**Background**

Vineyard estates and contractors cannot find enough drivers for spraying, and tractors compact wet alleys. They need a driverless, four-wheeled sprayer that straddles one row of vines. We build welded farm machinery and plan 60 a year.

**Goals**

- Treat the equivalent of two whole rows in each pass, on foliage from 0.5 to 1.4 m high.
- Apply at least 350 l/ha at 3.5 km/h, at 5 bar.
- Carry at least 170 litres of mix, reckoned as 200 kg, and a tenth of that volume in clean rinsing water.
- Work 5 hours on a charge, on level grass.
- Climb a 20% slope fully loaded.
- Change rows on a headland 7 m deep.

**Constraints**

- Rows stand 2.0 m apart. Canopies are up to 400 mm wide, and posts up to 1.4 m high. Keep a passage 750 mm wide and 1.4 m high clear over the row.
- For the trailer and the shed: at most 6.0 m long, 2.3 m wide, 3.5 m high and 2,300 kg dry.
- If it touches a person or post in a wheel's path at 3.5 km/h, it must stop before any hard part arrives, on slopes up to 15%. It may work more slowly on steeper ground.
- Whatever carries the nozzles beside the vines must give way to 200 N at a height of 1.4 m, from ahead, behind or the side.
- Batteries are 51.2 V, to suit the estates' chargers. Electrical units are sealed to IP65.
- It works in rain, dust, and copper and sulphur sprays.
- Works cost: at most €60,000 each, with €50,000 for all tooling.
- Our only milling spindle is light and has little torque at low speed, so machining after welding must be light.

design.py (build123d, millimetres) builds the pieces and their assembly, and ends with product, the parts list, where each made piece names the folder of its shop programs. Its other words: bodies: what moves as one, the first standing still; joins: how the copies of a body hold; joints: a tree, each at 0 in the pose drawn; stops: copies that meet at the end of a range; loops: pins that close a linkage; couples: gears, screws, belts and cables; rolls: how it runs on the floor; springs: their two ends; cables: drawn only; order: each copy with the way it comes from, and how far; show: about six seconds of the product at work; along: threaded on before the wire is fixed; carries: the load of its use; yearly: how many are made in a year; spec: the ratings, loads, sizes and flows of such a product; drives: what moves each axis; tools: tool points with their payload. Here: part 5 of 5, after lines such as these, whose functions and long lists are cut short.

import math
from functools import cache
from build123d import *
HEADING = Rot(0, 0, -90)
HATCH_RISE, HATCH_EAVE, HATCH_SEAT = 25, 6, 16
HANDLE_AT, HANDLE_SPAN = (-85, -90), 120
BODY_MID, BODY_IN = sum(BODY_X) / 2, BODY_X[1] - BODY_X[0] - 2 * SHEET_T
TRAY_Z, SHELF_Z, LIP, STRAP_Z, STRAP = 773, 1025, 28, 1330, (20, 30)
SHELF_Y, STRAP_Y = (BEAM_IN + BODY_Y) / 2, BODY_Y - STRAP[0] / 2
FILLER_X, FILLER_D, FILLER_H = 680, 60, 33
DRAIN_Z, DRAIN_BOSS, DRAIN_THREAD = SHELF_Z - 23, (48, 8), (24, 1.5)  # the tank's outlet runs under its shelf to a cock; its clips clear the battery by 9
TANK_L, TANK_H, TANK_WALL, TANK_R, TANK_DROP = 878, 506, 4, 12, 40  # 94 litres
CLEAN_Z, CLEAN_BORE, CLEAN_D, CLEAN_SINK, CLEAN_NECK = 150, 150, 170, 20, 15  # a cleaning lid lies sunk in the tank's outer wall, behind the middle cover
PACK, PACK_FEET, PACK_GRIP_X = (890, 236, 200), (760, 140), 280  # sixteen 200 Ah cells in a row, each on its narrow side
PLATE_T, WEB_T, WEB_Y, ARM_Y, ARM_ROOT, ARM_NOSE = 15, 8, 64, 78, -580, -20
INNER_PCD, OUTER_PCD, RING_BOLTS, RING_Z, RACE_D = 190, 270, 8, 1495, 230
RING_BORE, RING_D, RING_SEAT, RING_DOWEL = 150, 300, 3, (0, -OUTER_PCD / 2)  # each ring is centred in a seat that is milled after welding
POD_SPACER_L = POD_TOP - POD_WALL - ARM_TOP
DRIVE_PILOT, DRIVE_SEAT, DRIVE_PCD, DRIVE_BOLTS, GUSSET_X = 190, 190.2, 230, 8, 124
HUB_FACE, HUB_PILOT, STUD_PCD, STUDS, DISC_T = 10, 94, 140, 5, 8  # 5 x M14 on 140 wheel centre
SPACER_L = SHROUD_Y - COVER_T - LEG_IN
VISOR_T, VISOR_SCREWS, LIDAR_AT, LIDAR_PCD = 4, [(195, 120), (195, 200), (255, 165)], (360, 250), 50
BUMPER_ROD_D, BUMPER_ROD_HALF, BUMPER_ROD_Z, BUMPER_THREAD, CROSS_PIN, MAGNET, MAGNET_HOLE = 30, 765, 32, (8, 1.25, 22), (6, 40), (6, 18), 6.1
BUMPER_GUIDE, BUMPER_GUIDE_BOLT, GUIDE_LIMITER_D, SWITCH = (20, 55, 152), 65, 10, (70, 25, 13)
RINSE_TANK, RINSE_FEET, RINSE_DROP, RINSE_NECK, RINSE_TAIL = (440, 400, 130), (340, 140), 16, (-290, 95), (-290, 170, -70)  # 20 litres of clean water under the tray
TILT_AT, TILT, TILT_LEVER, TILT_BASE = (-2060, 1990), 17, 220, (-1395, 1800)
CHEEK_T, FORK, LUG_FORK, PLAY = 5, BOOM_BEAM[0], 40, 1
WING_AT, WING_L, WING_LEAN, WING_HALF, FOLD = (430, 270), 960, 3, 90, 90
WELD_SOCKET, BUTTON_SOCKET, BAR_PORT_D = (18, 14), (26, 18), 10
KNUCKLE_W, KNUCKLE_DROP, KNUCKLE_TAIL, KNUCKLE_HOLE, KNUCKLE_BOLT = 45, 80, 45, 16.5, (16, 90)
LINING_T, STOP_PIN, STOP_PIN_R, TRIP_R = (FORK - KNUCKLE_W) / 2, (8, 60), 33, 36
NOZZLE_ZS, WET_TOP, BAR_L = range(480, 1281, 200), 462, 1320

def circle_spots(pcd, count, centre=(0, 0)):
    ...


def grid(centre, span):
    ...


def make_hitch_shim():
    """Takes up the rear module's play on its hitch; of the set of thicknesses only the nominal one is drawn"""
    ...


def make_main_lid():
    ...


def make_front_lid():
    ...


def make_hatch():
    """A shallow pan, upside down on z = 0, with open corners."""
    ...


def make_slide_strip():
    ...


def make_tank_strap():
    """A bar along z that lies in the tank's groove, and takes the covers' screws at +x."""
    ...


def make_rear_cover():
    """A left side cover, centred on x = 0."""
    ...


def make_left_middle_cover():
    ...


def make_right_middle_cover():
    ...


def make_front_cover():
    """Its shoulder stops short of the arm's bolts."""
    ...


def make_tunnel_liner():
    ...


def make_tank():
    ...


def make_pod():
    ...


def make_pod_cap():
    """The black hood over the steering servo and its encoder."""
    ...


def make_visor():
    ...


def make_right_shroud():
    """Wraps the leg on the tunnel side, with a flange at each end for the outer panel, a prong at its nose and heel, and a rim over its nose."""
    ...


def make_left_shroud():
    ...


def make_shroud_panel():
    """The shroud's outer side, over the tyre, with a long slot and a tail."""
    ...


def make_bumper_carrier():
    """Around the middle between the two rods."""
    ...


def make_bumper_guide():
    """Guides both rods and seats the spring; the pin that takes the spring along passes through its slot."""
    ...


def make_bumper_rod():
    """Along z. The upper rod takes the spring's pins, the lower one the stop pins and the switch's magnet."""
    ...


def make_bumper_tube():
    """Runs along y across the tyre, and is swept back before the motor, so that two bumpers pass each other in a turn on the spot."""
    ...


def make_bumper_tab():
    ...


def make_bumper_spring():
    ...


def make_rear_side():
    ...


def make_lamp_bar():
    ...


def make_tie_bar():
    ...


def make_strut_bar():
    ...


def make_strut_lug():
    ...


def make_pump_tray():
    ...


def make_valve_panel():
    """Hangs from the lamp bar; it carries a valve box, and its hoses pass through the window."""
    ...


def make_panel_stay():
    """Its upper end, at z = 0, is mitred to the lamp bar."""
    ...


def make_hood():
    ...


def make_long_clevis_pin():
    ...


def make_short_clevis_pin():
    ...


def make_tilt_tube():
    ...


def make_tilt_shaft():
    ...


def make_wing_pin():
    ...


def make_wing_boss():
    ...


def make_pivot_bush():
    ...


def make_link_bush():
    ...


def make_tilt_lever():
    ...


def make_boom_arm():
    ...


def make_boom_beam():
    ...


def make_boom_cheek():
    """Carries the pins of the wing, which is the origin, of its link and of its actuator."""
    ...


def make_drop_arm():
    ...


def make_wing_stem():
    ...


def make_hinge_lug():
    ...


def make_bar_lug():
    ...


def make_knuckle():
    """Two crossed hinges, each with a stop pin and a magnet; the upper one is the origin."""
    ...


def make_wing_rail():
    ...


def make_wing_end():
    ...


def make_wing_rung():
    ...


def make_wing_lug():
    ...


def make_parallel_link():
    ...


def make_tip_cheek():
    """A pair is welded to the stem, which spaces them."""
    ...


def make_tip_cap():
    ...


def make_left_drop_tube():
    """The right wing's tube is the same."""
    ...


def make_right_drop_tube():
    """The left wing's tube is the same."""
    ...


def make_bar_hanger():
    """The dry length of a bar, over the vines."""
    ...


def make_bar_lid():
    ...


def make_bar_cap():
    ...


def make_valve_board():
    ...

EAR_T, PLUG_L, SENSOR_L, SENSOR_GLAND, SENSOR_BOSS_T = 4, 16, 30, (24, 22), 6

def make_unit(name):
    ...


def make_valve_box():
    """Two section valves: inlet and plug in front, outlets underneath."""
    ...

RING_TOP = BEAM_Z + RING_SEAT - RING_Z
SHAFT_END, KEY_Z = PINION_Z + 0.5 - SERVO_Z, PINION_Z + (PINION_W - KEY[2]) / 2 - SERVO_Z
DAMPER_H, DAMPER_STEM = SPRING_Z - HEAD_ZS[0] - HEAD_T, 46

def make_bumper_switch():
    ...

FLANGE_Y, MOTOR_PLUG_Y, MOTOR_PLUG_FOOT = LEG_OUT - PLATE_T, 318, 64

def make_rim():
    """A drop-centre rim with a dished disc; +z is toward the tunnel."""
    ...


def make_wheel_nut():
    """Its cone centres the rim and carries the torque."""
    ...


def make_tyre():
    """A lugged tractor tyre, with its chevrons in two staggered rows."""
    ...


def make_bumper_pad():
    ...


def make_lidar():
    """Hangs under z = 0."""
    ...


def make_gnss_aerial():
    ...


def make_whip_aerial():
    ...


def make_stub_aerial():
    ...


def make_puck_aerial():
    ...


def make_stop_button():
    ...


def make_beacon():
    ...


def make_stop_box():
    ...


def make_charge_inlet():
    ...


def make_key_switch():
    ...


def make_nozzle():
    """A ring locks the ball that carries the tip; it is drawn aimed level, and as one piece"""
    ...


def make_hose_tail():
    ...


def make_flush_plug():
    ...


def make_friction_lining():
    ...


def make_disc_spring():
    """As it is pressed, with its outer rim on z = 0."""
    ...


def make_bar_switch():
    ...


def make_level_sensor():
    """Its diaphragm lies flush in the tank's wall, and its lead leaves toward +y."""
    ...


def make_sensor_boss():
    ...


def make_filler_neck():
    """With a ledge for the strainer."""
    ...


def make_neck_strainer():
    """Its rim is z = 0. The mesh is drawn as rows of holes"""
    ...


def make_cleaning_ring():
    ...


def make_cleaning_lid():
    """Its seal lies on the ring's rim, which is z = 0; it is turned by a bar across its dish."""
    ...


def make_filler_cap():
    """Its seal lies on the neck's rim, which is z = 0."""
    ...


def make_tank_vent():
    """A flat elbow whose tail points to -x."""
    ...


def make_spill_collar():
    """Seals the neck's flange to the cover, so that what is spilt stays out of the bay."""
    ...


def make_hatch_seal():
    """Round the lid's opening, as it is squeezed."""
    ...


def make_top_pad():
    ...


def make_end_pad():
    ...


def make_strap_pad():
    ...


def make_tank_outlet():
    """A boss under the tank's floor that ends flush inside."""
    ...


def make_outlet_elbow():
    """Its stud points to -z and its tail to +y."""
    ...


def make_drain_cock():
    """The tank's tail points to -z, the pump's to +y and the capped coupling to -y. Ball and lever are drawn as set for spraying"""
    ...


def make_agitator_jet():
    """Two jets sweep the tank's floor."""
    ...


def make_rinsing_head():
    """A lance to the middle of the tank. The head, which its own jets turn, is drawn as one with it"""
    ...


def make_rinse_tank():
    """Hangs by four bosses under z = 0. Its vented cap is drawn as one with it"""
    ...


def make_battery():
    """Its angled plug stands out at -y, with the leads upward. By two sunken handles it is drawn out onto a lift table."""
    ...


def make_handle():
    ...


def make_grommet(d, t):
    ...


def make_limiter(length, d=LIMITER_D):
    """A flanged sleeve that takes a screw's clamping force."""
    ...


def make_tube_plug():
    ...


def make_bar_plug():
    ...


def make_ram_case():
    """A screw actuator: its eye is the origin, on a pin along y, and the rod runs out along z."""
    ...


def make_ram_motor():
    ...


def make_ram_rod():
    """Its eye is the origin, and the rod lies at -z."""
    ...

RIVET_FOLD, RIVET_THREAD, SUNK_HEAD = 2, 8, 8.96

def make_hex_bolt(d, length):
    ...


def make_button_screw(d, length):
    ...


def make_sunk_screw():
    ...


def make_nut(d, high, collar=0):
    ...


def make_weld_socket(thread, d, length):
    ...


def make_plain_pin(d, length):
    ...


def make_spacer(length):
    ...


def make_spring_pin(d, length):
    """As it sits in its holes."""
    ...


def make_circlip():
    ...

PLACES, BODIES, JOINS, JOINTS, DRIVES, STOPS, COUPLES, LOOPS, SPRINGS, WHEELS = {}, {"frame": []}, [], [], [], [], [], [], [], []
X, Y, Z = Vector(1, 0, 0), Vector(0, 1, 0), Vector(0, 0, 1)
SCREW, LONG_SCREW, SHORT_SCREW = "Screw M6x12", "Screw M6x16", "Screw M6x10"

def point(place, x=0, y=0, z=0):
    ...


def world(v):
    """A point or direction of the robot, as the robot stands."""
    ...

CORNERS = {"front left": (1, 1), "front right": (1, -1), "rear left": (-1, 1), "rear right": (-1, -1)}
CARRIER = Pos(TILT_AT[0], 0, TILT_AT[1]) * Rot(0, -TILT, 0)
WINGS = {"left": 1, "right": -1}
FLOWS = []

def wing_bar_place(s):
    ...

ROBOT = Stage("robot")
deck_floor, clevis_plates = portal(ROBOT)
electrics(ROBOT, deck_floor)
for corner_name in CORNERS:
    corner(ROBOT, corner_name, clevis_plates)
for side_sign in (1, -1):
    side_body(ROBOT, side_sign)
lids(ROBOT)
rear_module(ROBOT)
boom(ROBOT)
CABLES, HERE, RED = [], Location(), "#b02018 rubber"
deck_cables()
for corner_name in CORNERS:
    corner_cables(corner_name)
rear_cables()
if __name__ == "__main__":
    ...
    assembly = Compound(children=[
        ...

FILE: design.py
        *[place * make_spacer(SPACER_L) for place in PLACES["Shroud spacer"]],  # Shroud spacer
        *[place * make_left_shroud() for place in PLACES["Left shroud"]],  # Left shroud
        *[place * make_shroud_panel() for place in PLACES["Shroud panel"]],  # Shroud panel
        *[place * make_button_screw(6, 10) for place in PLACES["Screw M6x10"]],  # Screw M6x10
        *[place * make_bumper_tab() for place in PLACES["Bumper tab"]],  # Bumper tab
        *[place * make_bumper_tube() for place in PLACES["Bumper tube"]],  # Bumper tube
        *[place * make_bumper_pad() for place in PLACES["Bumper pad"]],  # Bumper pad
        *[place * make_bumper_carrier() for place in PLACES["Bumper carrier"]],  # Bumper carrier
        *[place * make_hex_bolt(10, 30) for place in PLACES["Bolt M10x30"]],  # Bolt M10x30
        *[place * make_bumper_switch() for place in PLACES["Bumper switch"]],  # Bumper switch
        *[place * make_bumper_rod() for place in PLACES["Bumper rod"]],  # Bumper rod
        *[place * make_bumper_spring() for place in PLACES["Bumper spring"]],  # Bumper spring
        *[place * make_bumper_guide() for place in PLACES["Bumper guide"]],  # Bumper guide
        *[place * make_spring_pin(*CROSS_PIN) for place in PLACES["Cross pin"]],  # Cross pin
        *[place * make_plain_pin(*MAGNET) for place in PLACES["Switch magnet"]],  # Switch magnet
        *[place * make_tube_plug() for place in PLACES["Tube plug"]],  # Tube plug
        *[place * make_visor() for place in PLACES["Visor"]],  # Visor
        *[place * make_lidar() for place in PLACES["Lidar"]],  # Lidar
        *[place * make_tyre() for place in PLACES["Tyre"]],  # Tyre
        *[place * make_rim() for place in PLACES["Rim"]],  # Rim
        *[place * make_wheel_nut() for place in PLACES["Wheel nut"]],  # Wheel nut
        *[place * make_pod() for place in PLACES["Pod"]],  # Pod
        *[place * make_gnss_aerial() for place in PLACES["GNSS aerial"]],  # GNSS aerial
        *[place * make_pod_cap() for place in PLACES["Pod cap"]],  # Pod cap
        *[place * make_limiter(7) for place in PLACES["Limiter 7"]],  # Limiter 7
        *[place * make_limiter(4) for place in PLACES["Limiter 4"]],  # Limiter 4
        *[place * make_limiter(BUMPER_GUIDE[1], GUIDE_LIMITER_D) for place in PLACES["Guide limiter"]],  # Guide limiter
        *[place * make_right_shroud() for place in PLACES["Right shroud"]],  # Right shroud
        *[place * make_battery() for place in PLACES["Battery"]],  # Battery
        *[place * make_hex_bolt(8, 16) for place in PLACES["Bolt M8x16"]],  # Bolt M8x16
        *[place * make_top_pad() for place in PLACES["Top pad"]],  # Top pad
        *[place * make_tank() for place in PLACES["Tank"]],  # Tank
        *[place * make_filler_neck() for place in PLACES["Filler neck"]],  # Filler neck
        *[place * make_tank_vent() for place in PLACES["Tank vent"]],  # Tank vent
        *[place * make_tank_outlet() for place in PLACES["Tank outlet"]],  # Tank outlet
        *[place * make_agitator_jet() for place in PLACES["Agitator jet"]],  # Agitator jet
        *[place * make_spill_collar() for place in PLACES["Spill collar"]],  # Spill collar
        *[place * make_outlet_elbow() for place in PLACES["Outlet elbow"]],  # Outlet elbow
        *[place * make_drain_cock() for place in PLACES["Drain cock"]],  # Drain cock
        *[place * make_level_sensor() for place in PLACES["Level sensor"]],  # Level sensor
        *[place * make_sensor_boss() for place in PLACES["Sensor boss"]],  # Sensor boss
        *[place * make_rinsing_head() for place in PLACES["Rinsing head"]],  # Rinsing head
        *[place * make_cleaning_ring() for place in PLACES["Cleaning ring"]],  # Cleaning ring
        *[place * make_cleaning_lid() for place in PLACES["Cleaning lid"]],  # Cleaning lid
        *[place * make_neck_strainer() for place in PLACES["Neck strainer"]],  # Neck strainer
        *[place * make_end_pad() for place in PLACES["End pad"]],  # End pad
        *[place * make_strap_pad() for place in PLACES["Strap pad"]],  # Strap pad
        *[place * make_slide_strip() for place in PLACES["Slide strip"]],  # Slide strip
        *[place * make_sunk_screw() for place in PLACES["Sunk screw M4x8"]],  # Sunk screw M4x8
        *[place * make_tank_strap() for place in PLACES["Tank strap"]],  # Tank strap
        *[place * make_rear_cover() for place in PLACES["Rear cover"]],  # Rear cover
        *[place * make_left_middle_cover() for place in PLACES["Left middle cover"]],  # Left middle cover
        *[place * make_front_cover() for place in PLACES["Front cover"]],  # Front cover
        *[place * make_filler_cap() for place in PLACES["Filler cap"]],  # Filler cap
        *[place * make_stop_box() for place in PLACES["Stop box"]],  # Stop box
        *[place * make_charge_inlet() for place in PLACES["Charge inlet"]],  # Charge inlet
        *[place * make_tunnel_liner() for place in PLACES["Tunnel liner"]],  # Tunnel liner
        *[place * make_right_middle_cover() for place in PLACES["Right middle cover"]],  # Right middle cover
        *[place * make_key_switch() for place in PLACES["Key switch"]],  # Key switch
        *[place * make_main_lid() for place in PLACES["Main lid"]],  # Main lid
        *[place * make_whip_aerial() for place in PLACES["Whip aerial"]],  # Whip aerial
        *[place * make_stub_aerial() for place in PLACES["Stub aerial"]],  # Stub aerial
        *[place * make_handle() for place in PLACES["Handle"]],  # Handle
        *[place * make_front_lid() for place in PLACES["Front lid"]],  # Front lid
        *[place * make_puck_aerial() for place in PLACES["Puck aerial"]],  # Puck aerial
        *[place * make_hatch() for place in PLACES["Hatch"]],  # Hatch
        *[place * make_spacer(HATCH_RISE) for place in PLACES["Hatch spacer"]],  # Hatch spacer
        *[place * make_hatch_seal() for place in PLACES["Hatch seal"]],  # Hatch seal
        *[place * make_rear_side() for place in PLACES["Rear side"]],  # Rear side
        *[place * make_strut_bar() for place in PLACES["Strut bar"]],  # Strut bar
        *[place * make_pump_tray() for place in PLACES["Pump tray"]],  # Pump tray
        *[place * make_strut_lug() for place in PLACES["Strut lug"]],  # Strut lug
        *[place * make_tie_bar() for place in PLACES["Tie bar"]],  # Tie bar
        *[place * make_lamp_bar() for place in PLACES["Lamp bar"]],  # Lamp bar
        *[place * make_valve_panel() for place in PLACES["Valve panel"]],  # Valve panel
        *[place * make_panel_stay() for place in PLACES["Panel stay"]],  # Panel stay
        *[place * make_weld_socket(16, *BUTTON_SOCKET) for place in PLACES["Button socket"]],  # Button socket
        *[place * make_bar_plug() for place in PLACES["Bar plug"]],  # Bar plug
        *[place * make_stop_button() for place in PLACES["Stop button"]],  # Stop button
        *[place * make_beacon() for place in PLACES["Beacon"]],  # Beacon
        *[place * make_rinse_tank() for place in PLACES["Rinse tank"]],  # Rinse tank
        *[place * make_grommet(14, 3) for place in PLACES["Grommet 14x3"]],  # Grommet 14x3
        *[place * make_unit("Filter") for place in PLACES["Filter"]],  # Filter
        *[place * make_unit("Tank selector") for place in PLACES["Tank selector"]],  # Tank selector
        *[place * make_unit("Pump") for place in PLACES["Pump"]],  # Pump
        *[place * make_unit("Regulator") for place in PLACES["Regulator"]],  # Regulator
        *[place * make_valve_board() for place in PLACES["Valve board"]],  # Valve board
        *[place * make_hitch_shim() for place in PLACES["Hitch shim"]],  # Hitch shim
        *[place * make_hex_bolt(20, 50) for place in PLACES["Bolt M20x50"]],  # Bolt M20x50
        *[place * make_nut(20, 18, 6) for place in PLACES["Lock nut M20"]],  # Lock nut M20
        *[place * make_tilt_tube() for place in PLACES["Tilt tube"]],  # Tilt tube
        *[place * make_tilt_lever() for place in PLACES["Tilt lever"]],  # Tilt lever
        *[place * make_boom_arm() for place in PLACES["Boom arm"]],  # Boom arm
        *[place * make_boom_beam() for place in PLACES["Boom beam"]],  # Boom beam
        *[place * make_drop_arm() for place in PLACES["Drop arm"]],  # Drop arm
        *[place * make_wing_stem() for place in PLACES["Wing stem"]],  # Wing stem
        *[place * make_hinge_lug() for place in PLACES["Hinge lug"]],  # Hinge lug
        *[place * make_boom_cheek() for place in PLACES["Boom cheek"]],  # Boom cheek
        *[place * make_pivot_bush() for place in PLACES["Pivot bush"]],  # Pivot bush
        *[place * make_tilt_shaft() for place in PLACES["Tilt shaft"]],  # Tilt shaft
        *[place * make_hex_bolt(10, 20) for place in PLACES["Bolt M10x20"]],  # Bolt M10x20
        *[place * make_valve_box() for place in PLACES["Valve box"]],  # Valve box
        *[place * make_ram_case() for place in PLACES["Actuator"]],  # Actuator
        *[place * make_ram_rod() for place in PLACES["Actuator rod"]],  # Actuator rod
        *[place * make_ram_motor() for place in PLACES["Actuator motor"]],  # Actuator motor
        *[place * make_short_clevis_pin() for place in PLACES["Short clevis pin"]],  # Short clevis pin
        *[place * make_circlip() for place in PLACES["Circlip"]],  # Circlip
        *[place * make_long_clevis_pin() for place in PLACES["Long clevis pin"]],  # Long clevis pin
        *[place * make_left_drop_tube() for place in PLACES["Left drop tube"]],  # Left drop tube
        *[place * make_weld_socket(12, *WELD_SOCKET) for place in PLACES["Weld socket"]],  # Weld socket
        *[place * make_nozzle() for place in PLACES["Nozzle"]],  # Nozzle
        *[place * make_hose_tail() for place in PLACES["Hose tail"]],  # Hose tail
        *[place * make_hex_bolt(8, 70) for place in PLACES["Bolt M8x70"]],  # Bolt M8x70
        *[place * make_wing_rail() for place in PLACES["Wing rail"]],  # Wing rail
        *[place * make_wing_rung() for place in PLACES["Wing rung"]],  # Wing rung
        *[place * make_wing_end() for place in PLACES["Wing end"]],  # Wing end
        *[place * make_wing_boss() for place in PLACES["Wing boss"]],  # Wing boss
        *[place * make_wing_lug() for place in PLACES["Wing lug"]],  # Wing lug
        *[place * make_wing_pin() for place in PLACES["Wing pin"]],  # Wing pin
        *[place * make_parallel_link() for place in PLACES["Parallel link"]],  # Parallel link
        *[place * make_link_bush() for place in PLACES["Link bush"]],  # Link bush
        *[place * make_tip_cap() for place in PLACES["Tip cap"]],  # Tip cap
        *[place * make_tip_cheek() for place in PLACES["Tip cheek"]],  # Tip cheek
        *[place * make_right_drop_tube() for place in PLACES["Left wing tube"]],  # Left wing tube
        *[place * make_bar_hanger() for place in PLACES["Bar hanger"]],  # Bar hanger
        *[place * make_bar_cap() for place in PLACES["Bar cap"]],  # Bar cap
        *[place * make_bar_lid() for place in PLACES["Bar lid"]],  # Bar lid
        *[place * make_bar_lug() for place in PLACES["Bar lug"]],  # Bar lug
        *[place * make_knuckle() for place in PLACES["Knuckle"]],  # Knuckle
        *[place * make_friction_lining() for place in PLACES["Friction lining"]],  # Friction lining
        *[place * make_disc_spring() for place in PLACES["Disc spring"]],  # Disc spring
        *[place * make_bar_switch() for place in PLACES["Bar switch"]],  # Bar switch
        *[place * make_spring_pin(*STOP_PIN) for place in PLACES["Stop pin"]],  # Stop pin
        *[place * make_hex_bolt(*KNUCKLE_BOLT) for place in PLACES["Knuckle bolt"]],  # Knuckle bolt
        *[place * make_nut(16, 14.8, 4.8) for place in PLACES["Lock nut M16"]],  # Lock nut M16
        *[place * make_flush_plug() for place in PLACES["Flush plug"]],  # Flush plug
        *[place * make_right_drop_tube() for place in PLACES["Right drop tube"]],  # Right drop tube
        *[place * make_left_drop_tube() for place in PLACES["Right wing tube"]],  # Right wing tube
        *[place * make_hood() for place in PLACES["Hood"]],  # Hood
    ])

S235, S355, ALU, EXTRUDED, STAINLESS, POM = "mild steel S235", "structural steel S355", "aluminium 5052-H32", "aluminium 6063-T6", "stainless steel 304", "acetal (POM)"
ALU_BAR, FREE_STAINLESS, CHROME_MOLY, CASE_STEEL, HDPE, ASA = "aluminium 6061-T6", "stainless steel 303", "alloy steel 42CrMo4", "case-hardening steel 16MnCr5", "HDPE", "ASA"
BRONZE = "phosphor bronze"
BLACK, WHITE, GREY, CREAM = "#17181c paint", "#f2f2f0 paint", "#c9ccd2 paint", "#efece2 paint"

MADE = [
    (S355, BLACK, "Left beam, Right beam, Cross beam, Clevis plate, Hitch plate, Hitch diaphragm, Steering plate, Arm web, Arm top, Arm bulkhead, Yoke plate, Yoke skirt, Yoke rib, Yoke floor, Rod socket, "
                  "Guide tube, Lower column, Upper column, Lower head plate, Upper head plate, Foot plate, Hub plate, Gusset, Shelf, Bumper tube, Bumper tab, "
                  "Cable lug, Mirrored yoke plate, Arm rib, Stop post, Steering lug, Damper lug, Tapped damper lug"),
    (S235, BLACK, "Floor, Deck wall, Front panel, Rear panel, Roof bow, Cradle post, Pinion guard, Tank stop, Stop bracket"),
    (S235, WHITE, "Rear side, Lamp bar, Tie bar, Strut bar, Strut lug, Pump tray, Valve panel, Panel stay"),
    (S235, CREAM, "Front cradle end, Rear cradle end"),  # masked, and coated in a second pass
    (S355, GREY, "Tilt tube, Tilt lever, Boom arm, Boom beam, Boom cheek, Wing rail, Wing end, Wing rung, Wing boss, Wing lug, Tip cheek, Tip cap"),
    (S355, BLACK, "Drop arm, Wing stem"),  # masked, and coated in a second pass
    (ALU, WHITE, "Corner cover, Main lid, Front lid, Hatch, Visor, Right shroud, Left shroud, Shroud panel, Hood"),
    (ALU, CREAM, "Rear cover, Left middle cover, Right middle cover, Front cover"),
    (EXTRUDED, GREY, "Parallel link"),
    (ALU_BAR, "aluminium", "Spring cup, Tank strap, Bumper rod"),
    (ALU_BAR, BLACK, "Bumper carrier, Knuckle"),
    (STAINLESS, BLACK, "Left drop tube, Right drop tube, Left wing tube, Right wing tube, Bar hanger, Bar cap, Bar lid, Bar lug, Hinge lug"),  # the lugs stay bare under the linings
    (STAINLESS, "stainless steel", "Clevis shim, Hitch shim"),
    (FREE_STAINLESS, "stainless steel", "Wing pin, Long clevis pin, Short clevis pin, Tilt shaft"),
    (S235, "zinc steel", "End washer, Rod washer"),
    (CHROME_MOLY, "chrome", "Guide rod"),
    (CASE_STEEL, "blackened steel", "Pinion"),
    ("spring steel", BLACK, "Spring, Bumper spring"),
    (POM, "black plastic", "Link bush, Bumper guide, Slide strip"),
    (BRONZE, "bronze", "Pivot bush"),
    (HDPE, "#f2f2f0 plastic", "Pod"),
    (HDPE, "#ece6d0 plastic", "Tank, Tunnel liner"),
    (ASA, "#17181c plastic", "Pod cap"),
    ("FR4", "green", "Valve board"),
]
STANDARD = {  # every screw without a lock nut has a thread-locking patch
    "Screw M4x8": "ISO7380 M4x8", SHORT_SCREW: "ISO7380 M6x10", SCREW: "ISO7380 M6x12", LONG_SCREW: "ISO7380 M6x16", "Screw M8x30": "ISO7380 M8x30", "Ring dowel": "ISO2338 8x20",
    "Screw M8x25": "ISO4762 M8x25", "Screw M12x35": "ISO4762 M12x35", "Bolt M8x16": "ISO4017 M8x16", "Bolt M8x70": "ISO4017 M8x70", "Screw M12x55": "ISO4762 M12x55",
    "Bolt M10x20": "ISO4017 M10x20", "Bolt M10x25": "ISO4017 M10x25", "Bolt M10x30": "ISO4017 M10x30", "Bolt M14x30": "ISO4017 M14x30", "Bolt M16x30": "ISO4017 M16x30", "Bolt M16x40": "ISO4017 M16x40", "Bolt M20x50": "ISO4017 M20x50",
    "Lock nut M10": "ISO7040 M10", "Lock nut M16": "ISO7040 M16", "Lock nut M20": "ISO7040 M20", "Switch magnet": "MAGNET 6x18", "Nut M12x1": "ISO4035 M12x1", "Nut M16x1": "ISO4035 M16x1",
    "Clinch nut": "CLINCH M6", "Standoff": "STANDOFF M4x10", "Circlip": "DIN6799 10", "Sunk screw M4x8": "ISO10642 M4x8",
}


def threads(d, pitch, spots, z0, z1, male=False):
    return [{"male": male, "d": d, "pitch": pitch, "from": [x, y, z0], "to": [x, y, z1]} for x, y in spots]


def bought(name, material, finish, grams, listed=()):
    return {"bought": name, "material": material, "finish": finish, "grams": grams, **({"threads": list(listed)} if listed else {})}


def stud(d=12, length=14):
    return threads(d, 1, [(0, 0)], 0, -length, True)


SERVO = "servo gearmotor 48 V 750 W with brake, multi-turn absolute encoder and planetary gearbox 80:1, shaft 32 on taper roller bearings for 6.5 kN"
RING = "four-point slewing ring bearing 328 x 150, sealed, 80 teeth module 4, with centring diameters and a reference mark"
WHEEL_DRIVE = "wheel drive: motor 48 V 3 kW with brake 20 Nm, two-channel safety encoder and planetary gearbox 90:1 on taper roller bearings"
WHEEL, DAMPER = "wheel with lugged tyre 8.3-24 on a W7 rim", "coil-over damper, stroke 120, with rubber eye and stem"
ACTUATOR = "linear actuator 24 V 10 A, 6.8 kN, 15 mm/s, stroke 300, with load brake, CAN driver and settable end limits"
DARK, STEEL, METAL = "black plastic", "steel", "aluminium"
BOUGHT = {
    "Slewing inner ring": bought(RING, STEEL, "blackened steel", 8000, threads(12, 1.75, circle_spots(INNER_PCD, RING_BOLTS), RING_TOP, RING_TOP - 26)),
    "Slewing outer ring": bought(RING, STEEL, "blackened steel", 15000, threads(12, 1.75, circle_spots(OUTER_PCD, RING_BOLTS), -RING_SEAT, 26 - RING_SEAT)),
    "Steering servo": bought(SERVO, METAL, BLACK, 10500),
    "Servo shaft": bought(SERVO, STEEL, STEEL, 600, threads(10, 1.5, [(0, 0)], SHAFT_END, SHAFT_END + 26)),
    "Key": bought("parallel key DIN 6885 B 10 x 8 x 36", STEEL, STEEL, 23),
    "Spring pin": bought("spring pin ISO 8752 12 x 28", "spring steel", "blackened steel", 16),
    "Cross pin": bought("spring pin ISO 8752 6 x 40", "stainless spring steel 301", "stainless steel", 5),
    "Stop pin": bought("spring pin ISO 8752 8 x 60", "stainless spring steel 301", "stainless steel", 14),
    **{f"Rivet nut {grip}": bought("flush rivet nut M6 for walls of 3 to 5", STAINLESS, "stainless steel", 4, threads(6, 1, [(0, 0)], -grip - RIVET_FOLD, -grip - RIVET_FOLD - RIVET_THREAD))
       | {"set": True} for grip in (3, 4, 5)},
    "Weld socket": bought("weld socket M12 x 1, 14 long", STAINLESS, BLACK, 16, threads(12, 1, [(0, 0)], WELD_SOCKET[1], 0)),
    "Button socket": bought("weld socket M16 x 1, 18 long", S235, WHITE, 46, threads(16, 1, [(0, 0)], BUTTON_SOCKET[1], 0)),
    "Home sensor": bought("inductive sensor M12, 24 V", "brass", "chrome", 30, stud(length=PLATE_T + 5)),
    "Corner controller": bought("two-channel motor controller 48 V, 150 A and 50 A peak, with safe torque off, safe speed monitor, brake outputs and sensor hub, IP67", METAL, METAL, 1600),
    "Damper": bought(DAMPER, STEEL, BLACK, 1800),
    "Damper rod": bought(DAMPER, STEEL, "chrome", 650, threads(10, 1.5, [(0, 0)], DAMPER_STEM - 22, DAMPER_STEM, True)),
    "Damper cushion": bought("damper stem cushion 34 x 10 with steel sleeve", "rubber NR", "black rubber", 12),
    "Guide bush": bought("PTFE-lined filament-wound plain bush 45 x 50 x 50, friction 0.08 at most", "PTFE", DARK, 35),
    "Rod wiper": bought("press-in rod wiper 45 x 55 x 7, steel cased", "rubber NBR", "black rubber", 15),
    "Bump stop": bought("rubber bump stop 70 x 45 x 25", "rubber NR", "black rubber", 50),
    "Wheel drive": bought(WHEEL_DRIVE, STEEL, BLACK, 30000, threads(12, 1.75, circle_spots(DRIVE_PCD, DRIVE_BOLTS), FLANGE_Y, FLANGE_Y - 22)),
    "Wheel hub": bought(WHEEL_DRIVE, STEEL, BLACK, 16000, threads(14, 1.5, circle_spots(STUD_PCD, STUDS), -HUB_FACE, -HUB_FACE - DISC_T - 18, True)),
    "Rim": bought(WHEEL, STEEL, "#2b2c30 paint", 21000),
    "Tyre": bought(WHEEL, "rubber NR", "black rubber", 24000),
    "Wheel nut": bought("cone-seat wheel nut M14 x 1.5, class 10", STEEL, "zinc steel", 40, threads(14, 1.5, [(0, 0)], -3, 14)),
    **{name: bought(f"hexagon spacer M6 x {length:g}, male and female", STEEL, "zinc steel", grams, threads(6, 1, [(0, 0)], 0, -14, True) + threads(6, 1, [(0, 0)], length, length - 14))
       for name, length, grams in (("Shroud spacer", SPACER_L, 75), ("Pod spacer", POD_SPACER_L, 60), ("Hatch spacer", HATCH_RISE, 28))},
    "Bumper pad": bought("closed-end sponge rubber sleeve 44 for 25 tube", "rubber EPDM", "black rubber", 120),
    "Bumper switch": bought("magnetic safety switch 24 V, two channels, IP67", "PBT-GF30", DARK, 70),
    "Lidar": bought("3D lidar 8 W, powered over Ethernet, IP67", METAL, DARK, 400, threads(6, 1, circle_spots(LIDAR_PCD, 3), 0, -14)),
    "GNSS aerial": bought("RTK smart antenna 24 V, CAN", "ASA", "white plastic", 140, stud()),
    "Whip aerial": bought("whip antenna, stud M12", "glass fibre", DARK, 110, stud()),
    "Stub aerial": bought("stub antenna, stud M12", "ASA", DARK, 80, stud()),
    "Puck aerial": bought("puck antenna, stud M12", "ASA", DARK, 100, stud()),
    "Status lamp": bought("LED status lamp 24 V 1 W, M12", "PC", "white plastic", 20, stud()),
    "Stop button": bought("emergency stop button 16 mm, two channels, IP67", "PA6", "#c0281e plastic", 60, stud(16, 16)),
    "Beacon": bought("flashing LED beacon 24 V 6 W, M16, IP67", "PC", "#d8401e plastic", 150, stud(16, 16)),
    "Sounder": bought("warning sounder 24 V 5 W, 105 dB, M16, IP67", "PA6", DARK, 200, stud(16, 16)),
    "Stop box": bought("emergency stop button in a box with gland, two channels, IP67", "PC", "#c0281e plastic", 220),
    "Charge inlet": bought("charging socket 58 V 80 A with pilot contacts, in a box with lid and gland, IP67", "PA6", DARK, 380),
    "Key switch": bought("key switch, off, on and sprung reset, in a box with gland, IP67", "PC", DARK, 200),
    "Work lamp": bought("LED work lamp 24 V 18 W, IP67", METAL, "#d8dce2 plastic", 450),
    "Camera": bought("stereo camera 24 V 3 W, IP67", METAL, METAL, 160),
    "Handle": bought("bridge handle 120 with M6 inserts", "PA6", "#c9ccd2 plastic", 40, threads(6, 1, [(-HANDLE_SPAN / 2, 0), (HANDLE_SPAN / 2, 0)], 0, 14)),
    **{f"Grommet {d}x{t}": bought(f"grommet {d} for a wall of {t}", "rubber EPDM", "black rubber", grams) for d, t, grams in ((50, 3, 5), (50, 4, 6), (50, 8, 8), (50, 12, 10), (50, 15, 12), (14, 3, 1), (14, 4, 1))},
    "Cable grip": bought("split strain-relief grommet 50 for a wall of 8, bores 3 x 10, 8 and 2 x 5", "rubber EPDM", "black rubber", 28),
    **{f"Limiter {length}": bought(f"flanged compression limiter sleeve M6 x {length}", STAINLESS, "stainless steel", 1) for length in (4, 7)},
    "Guide limiter": bought("flanged compression limiter sleeve M8 x 55", STAINLESS, "stainless steel", 10),
    "Board cover": bought("enclosure hood 136 x 96 x 40 with gasket and two entry slots, IP66", "PC", "clear", 100),
    "Entry seal": bought("split cable entry seal 108 x 28 with inserts for leads of 6, 6, 6, 9 and 12, IP66", "rubber EPDM", "black rubber", 30),
    "Second entry seal": bought("split cable entry seal 108 x 28 with inserts for leads of 8, 8, 8, 6 and 8, IP66", "rubber EPDM", "black rubber", 30),
    "Tube plug": bought("ribbed tube plug 25", "TPE", DARK, 4),
    "Bar plug": bought("ribbed tube plug 50 x 50", "LDPE", "white plastic", 14),
    "Battery": bought("lithium iron phosphate battery 51.2 V 200 Ah with BMS protection, thermistors, fuse, isolator and handles, IP67", STEEL, "#3a3d44 paint", 82000, threads(8, 1.25, grid((0, 0), PACK_FEET), 0, 16)),
    "Contactor": bought("sealed contactor 500 A with mirror contact, switched precharge and suppressor, coil 24 V", "PA6", DARK, 600),
    "Fuse block": bought("fuse block 58 V with two feeds: 300 A to 4 x 100 A and 20 A; 100 A and 10 A; with negative bar, IP67", "PA6", DARK, 1800),
    "Converter": bought("DC converter 48 V to 24 V 600 W with current limit, IP67", METAL, METAL, 2200),
    "Logic converter": bought("DC converter 48 V to 24 V 360 W with enable input and two fused outputs, IP67", METAL, METAL, 900),
    "Computer": bought("vehicle computer 24 V 60 W with inertial unit and PoE Ethernet switch, IP67", METAL, BLACK, 3500),
    "Safety controller": bought("safety controller 24 V, PL d, with pulse-tested inputs, monitored reset, contactor feedback, safely limited speed, lamp outputs and safety CAN, IP67", METAL, "#e0b420 paint", 1600),
    "Stop receiver": bought("wireless emergency stop receiver 24 V 3 W, PL d, two channels, IP67", "PC", "#e0b420 plastic", 350),
    "Radio unit": bought("cellular, RTK correction and remote-control radio 24 V 10 W, IP67", METAL, METAL, 800),
    "Filter": bought("suction filter 50 mesh with shut-off valve and drain, 19 tails", "PP", DARK, 900),
    "Tank selector": bought("manifold of seven two-way motor valves 24 V 10 W, CAN, with a non-return valve in each of its three suction ports, 19 and 13 tails", "PP", DARK, 2800),
    "Rinse tank": bought("flat clean-water tank 20 l with M6 inserts, vented cap and dip pipe", "HDPE", "#ece6d0 plastic", 2300, threads(6, 1, grid((0, 0), RINSE_FEET), 0, -12)),
    "Pump": bought("diaphragm pump 24 V 300 W, 20 l/min at 5 bar, with bypass valve", METAL, BLACK, 5500),
    "Regulator": bought("pressure regulator with return port, flow meter and pressure sensor 24 V", "PP", DARK, 1100),
    "Valve box": bought("two section valves 24 V 12 W in a case, IP67", "PP", "#e4e6ea plastic", 1600),
    "Filler neck": bought("spin-weld filler neck 50, thread 60 x 3", "HDPE", DARK, 45, threads(FILLER_D, 3, [(0, 0)], FILLER_H, 4, True)),
    "Filler cap": bought("screw cap 60 x 3 with seal", "PP", DARK, 40, threads(FILLER_D, 3, [(0, 0)], -18, 0)),
    "Spill collar": bought("filler neck boot 60 x 94", "rubber EPDM", "black rubber", 45),
    "Top pad": bought("self-adhesive closed-cell EPDM foam pad 100 x 60 x 45", "foam", "black rubber", 45),
    "Hatch seal": bought("self-adhesive closed-cell EPDM foam strip 20 x 30, 2,240 long", "foam", "black rubber", 180),
    "End pad": bought("self-adhesive closed-cell EPDM foam pad 160 x 100 x 25", "foam", "black rubber", 60),
    "Strap pad": bought("self-adhesive closed-cell EPDM foam strip 800 x 30 x 15", "foam", "black rubber", 55),
    "Neck strainer": bought("filler strainer 42 x 150, 1 mm mesh", "PP", DARK, 30),
    "Cleaning ring": bought("spin-weld tank ring, bore 150, thread 170 x 4", "HDPE", DARK, 60, threads(CLEAN_D, 4, [(0, 0)], CLEAN_NECK, 3, True)),
    "Cleaning lid": bought("liquid-tight screw lid 170 x 4 with FKM seal", "PP", DARK, 140, threads(CLEAN_D, 4, [(0, 0)], -11, 0)),
    "Rinsing head": bought("spin-weld rotating tank rinsing nozzle on a lance, with 13 tail", "HDPE", DARK, 55),
    "Sensor boss": bought("spin-weld flush boss M12 x 1", "HDPE", DARK, 7, threads(12, 1, [(0, 0)], SENSOR_BOSS_T, -TANK_WALL)),
    "Tank vent": bought("spin-weld vent and overflow elbow 50 with roll-over valve and 19 tail", "HDPE", DARK, 50),
    "Tank outlet": bought("spin-weld flush boss M24 x 1.5", "HDPE", DARK, 12, threads(*DRAIN_THREAD, [(0, 0)], -DRAIN_BOSS[1], TANK_WALL)),
    "Outlet elbow": bought("swivel hose elbow 19 with O-ring, M24 x 1.5", "PP", DARK, 20, threads(*DRAIN_THREAD, [(0, 0)], 0, -11, True)),
    "Drain cock": bought("three-way ball cock with 19 tails and capped 1 inch cam coupling", "PP", DARK, 380),
    "Level sensor": bought("hydrostatic level sensor 24 V, 0.1 bar, 1 bar overload, flush diaphragm, with O-ring, M12", "stainless steel 316", "stainless steel", 70, stud(length=10)),
    "Agitator jet": bought("spin-weld agitator elbow with 13 tail and two 3.5 jets", "HDPE", DARK, 35),
    "Flush plug": bought("screw plug with O-ring, M12", "stainless steel 316", "stainless steel", 20, stud(length=12)),
    "Knuckle bolt": bought("hexagon bolt ISO 4014 M16 x 90, A2", STAINLESS, "stainless steel", 175, threads(16, 2, [(0, 0)], 38 - KNUCKLE_BOLT[1], -KNUCKLE_BOLT[1], True)),
    "Disc spring": bought("disc spring 40 x 16.3 x 2, free height 3.1, 3.4 kN at 2.6, zinc flake coated", "spring steel", "zinc steel", 16),
    "Friction lining": bought("friction washer 45 x 16.5 x 2.5 of woven clutch lining, friction 0.35", "phenolic laminate", "#4a3a2c plastic", 6),
    "Bar switch": bought("magnetic safety switch M12, 24 V, two channels, for wiring in series, IP67", "stainless steel 316", "stainless steel", 30, stud(length=CHEEK_T + 1)),
    "Nozzle": bought("80 degree hollow-cone nozzle in a locking ball swivel, with shut-off, drip stop and O-ring, 0.5 l/min at 5 bar, M12", "acetal (POM)", DARK, 20, stud(length=12)),
    "Hose tail": bought("hose tail 13 with O-ring, M12", "stainless steel 316", "stainless steel", 25, stud(length=12)),
    "Actuator": bought(ACTUATOR, METAL, "#e4e6ea paint", 2800),
    "Actuator motor": bought(ACTUATOR, STEEL, BLACK, 1500),
    "Actuator rod": bought(ACTUATOR, "stainless steel 304", "stainless steel", 1100),
}
PIECES = {name: {"folder": name.lower().replace(" ", "_"), "material": material, "finish": finish} for material, finish, names in MADE for name in names.split(", ")}
PIECES |= {name: {"bought": size, "finish": "zinc steel"} for name, size in STANDARD.items()} | BOUGHT
for name, twin in (("Left wing tube", "Right drop tube"), ("Right wing tube", "Left drop tube")):
    PIECES[name] = PIECES[twin]
for name in ("Screw M4x8", "Sunk screw M4x8", SHORT_SCREW, SCREW, LONG_SCREW, "Bolt M8x70", "Standoff", "Circlip"):  # A2, where spray reaches them
    PIECES[name] |= {"material": STAINLESS, "finish": "stainless steel"}
steering = lambda angles: {name + " steer": angle for name, angle in zip(CORNERS, angles)}
booms = lambda tilt, fold: {"boom tilt": tilt, **{name + " fold": fold for name in WINGS}}

product = {
    "name": "Straddle vineyard spraying robot",
    "yearly": 60,
    "pieces": PIECES,
    "bodies": BODIES,
    "joins": JOINS,  # steel is MAG welded, stainless steel TIG welded; the beads are left out
    "joints": JOINTS,
    "stops": STOPS,
    "loops": LOOPS,
    "couples": COUPLES,
    "springs": SPRINGS,
    "drives": DRIVES,
    "tools": [{"on": f"Tank-{k}", "at": world((BODY_MID, s * SHELF_Y, SHELF_Z + TANK_H / 2)), "payload_kg": 100} for k, s in ((1, 1), (2, -1))]
             + [{"on": name.capitalize() + " wing tube-1", "at": point(HEADING * CARRIER * wing_bar_place(s), z=-(WET_TOP + BAR_L) / 2), "payload_kg": 2} for name, s in WINGS.items()],  # the liquid in them
    "rolls": {"along": world(X), "wheels": WHEELS},
    # 48 V rail, always live: two 51.2 V 200 Ah batteries in parallel, 200 A each behind their own fuses and isolators, by 70 mm2 leads to the
    # first contactor's live stud, and from there to the fuse block's first feed. All cables are sized for 55 C in the deck.
    #   100 A: the charge contactor and, by 25 mm2, the inlet. Its pins are dead until the pilot lead reports a plug, which also locks the drives out.
    #   10 A: the logic converter, which the key switch enables.
    # 48 V rail, switched: two 500 A contactors in series, and 120 mm2 links to the 300 A fuse of the second feed. The corner controllers share a
    # budget of 300 A, and of 400 A for seconds; peak torque is asked at low speed, where a motor draws far less from the rail than its phases carry.
    #   4 x 100 A: corner controllers (two single cores of 25 mm2). Each drives its wheel motor (63 A, 125 A for seconds; three single cores of 16 mm2, all with
    #   single-pole plugs) and its steering servo (16 A, 48 A for seconds; 4 mm2 with the brake's pair, M23), and reads or works the wheel's brake and encoder (brake cable),
    #   the servo's encoder, the home sensor and the RTK antenna, each by its own cable.
    #   20 A: the converter.
    # 24 V logic rail: the logic converter, 15 A.
    #   5 A: computer, with camera, radio unit, two level sensors, and four lidars on Ethernet cables of their own; six aerials end at the radio unit.
    #   10 A: safety controller, with six work lamps, status lamp, two beacons, the sounder, both batteries' buses, and logic supply, torque-off and safety CAN
    #   to the corners (signal cables). Eight stop buttons, four bumper switches, four pairs of bar switches and the wireless stop (stub aerial) each reach two
    #   pulse-tested inputs by their own cable. Any of them drops both contactors, which cuts drives, pump, valves and boom, and lets the brakes fall in. So does
    #   a stalled steering servo, or a wheel's safety encoder over the driverless limit: 3.5 km/h ahead, 3 in blocks with slopes of 15 to 22%, 2 in steeper ones and
    #   wherever a nozzle bar moves backward or sideways. Full speed needs the remote control's hold-to-run key. Power returns only when the key is turned to
    #   reset and the contactors' mirror contacts show that both had opened. The beacons flash while the contactors are shut, and the sounder warns for 3 s
    #   before the robot moves off, folds or sprays.
    # 24 V power rail: the converter, 25 A, to the valve board. Its transistors switch the pump (12.5 A) and four section valves (0.5 A each);
    #   it feeds the regulator's sensors, the tank selector and the three actuators (10 A each, CAN), which run two at a time, and only while the pump is off.
    # Liquid: a tank's floor, its cock, the selector, the filter, the pump, the regulator, two valve boxes, four bars of five nozzles: 10 l/min, or
    #   430 l/ha at 3.5 km/h. The other 10 l/min go back through the selector to the same tank's jets. When the levels differ by 15 l, the selector opens the fuller
    #   tank before it shuts the other, so the pump never runs dry; its non-return valves keep one tank from draining into the other on a slope. Mix is pumped in, and
    #   leftovers let out, at the cocks' couplings; the sounder tells when a tank is full. To rinse, the selector draws clean water and returns it to the rinsing heads.
    "cables": CABLES,
    "order": ROBOT.steps,
    "show": [
        {"move": booms(TILT, 0), "seconds": 0.8},
        {"move": booms(TILT, FOLD - WING_LEAN), "seconds": 1.4},
        {"move": {**booms(TILT, FOLD - WING_LEAN), "roll": 1500}, "seconds": 1.8},
        {"move": booms(TILT, 0), "seconds": 1.2},
        {"move": {**booms(0, 0), **steering((-59, 59, 59, -59))}, "seconds": 1.0},
        {"move": {**booms(0, 0), **steering((0, 0, 0, 0))}, "seconds": 0.8},
    ],
    "carries": [{"on": ["Tank-1"], "newtons": 1000}, {"on": ["Tank-2"], "newtons": 1000}],
    # The deck is only a rain cover that drains: IP 65 is that of the units and board covers under it
    "spec": {"grams": 1850000, "volts": 51.2, "ip": 65, "flows": FLOWS},
}
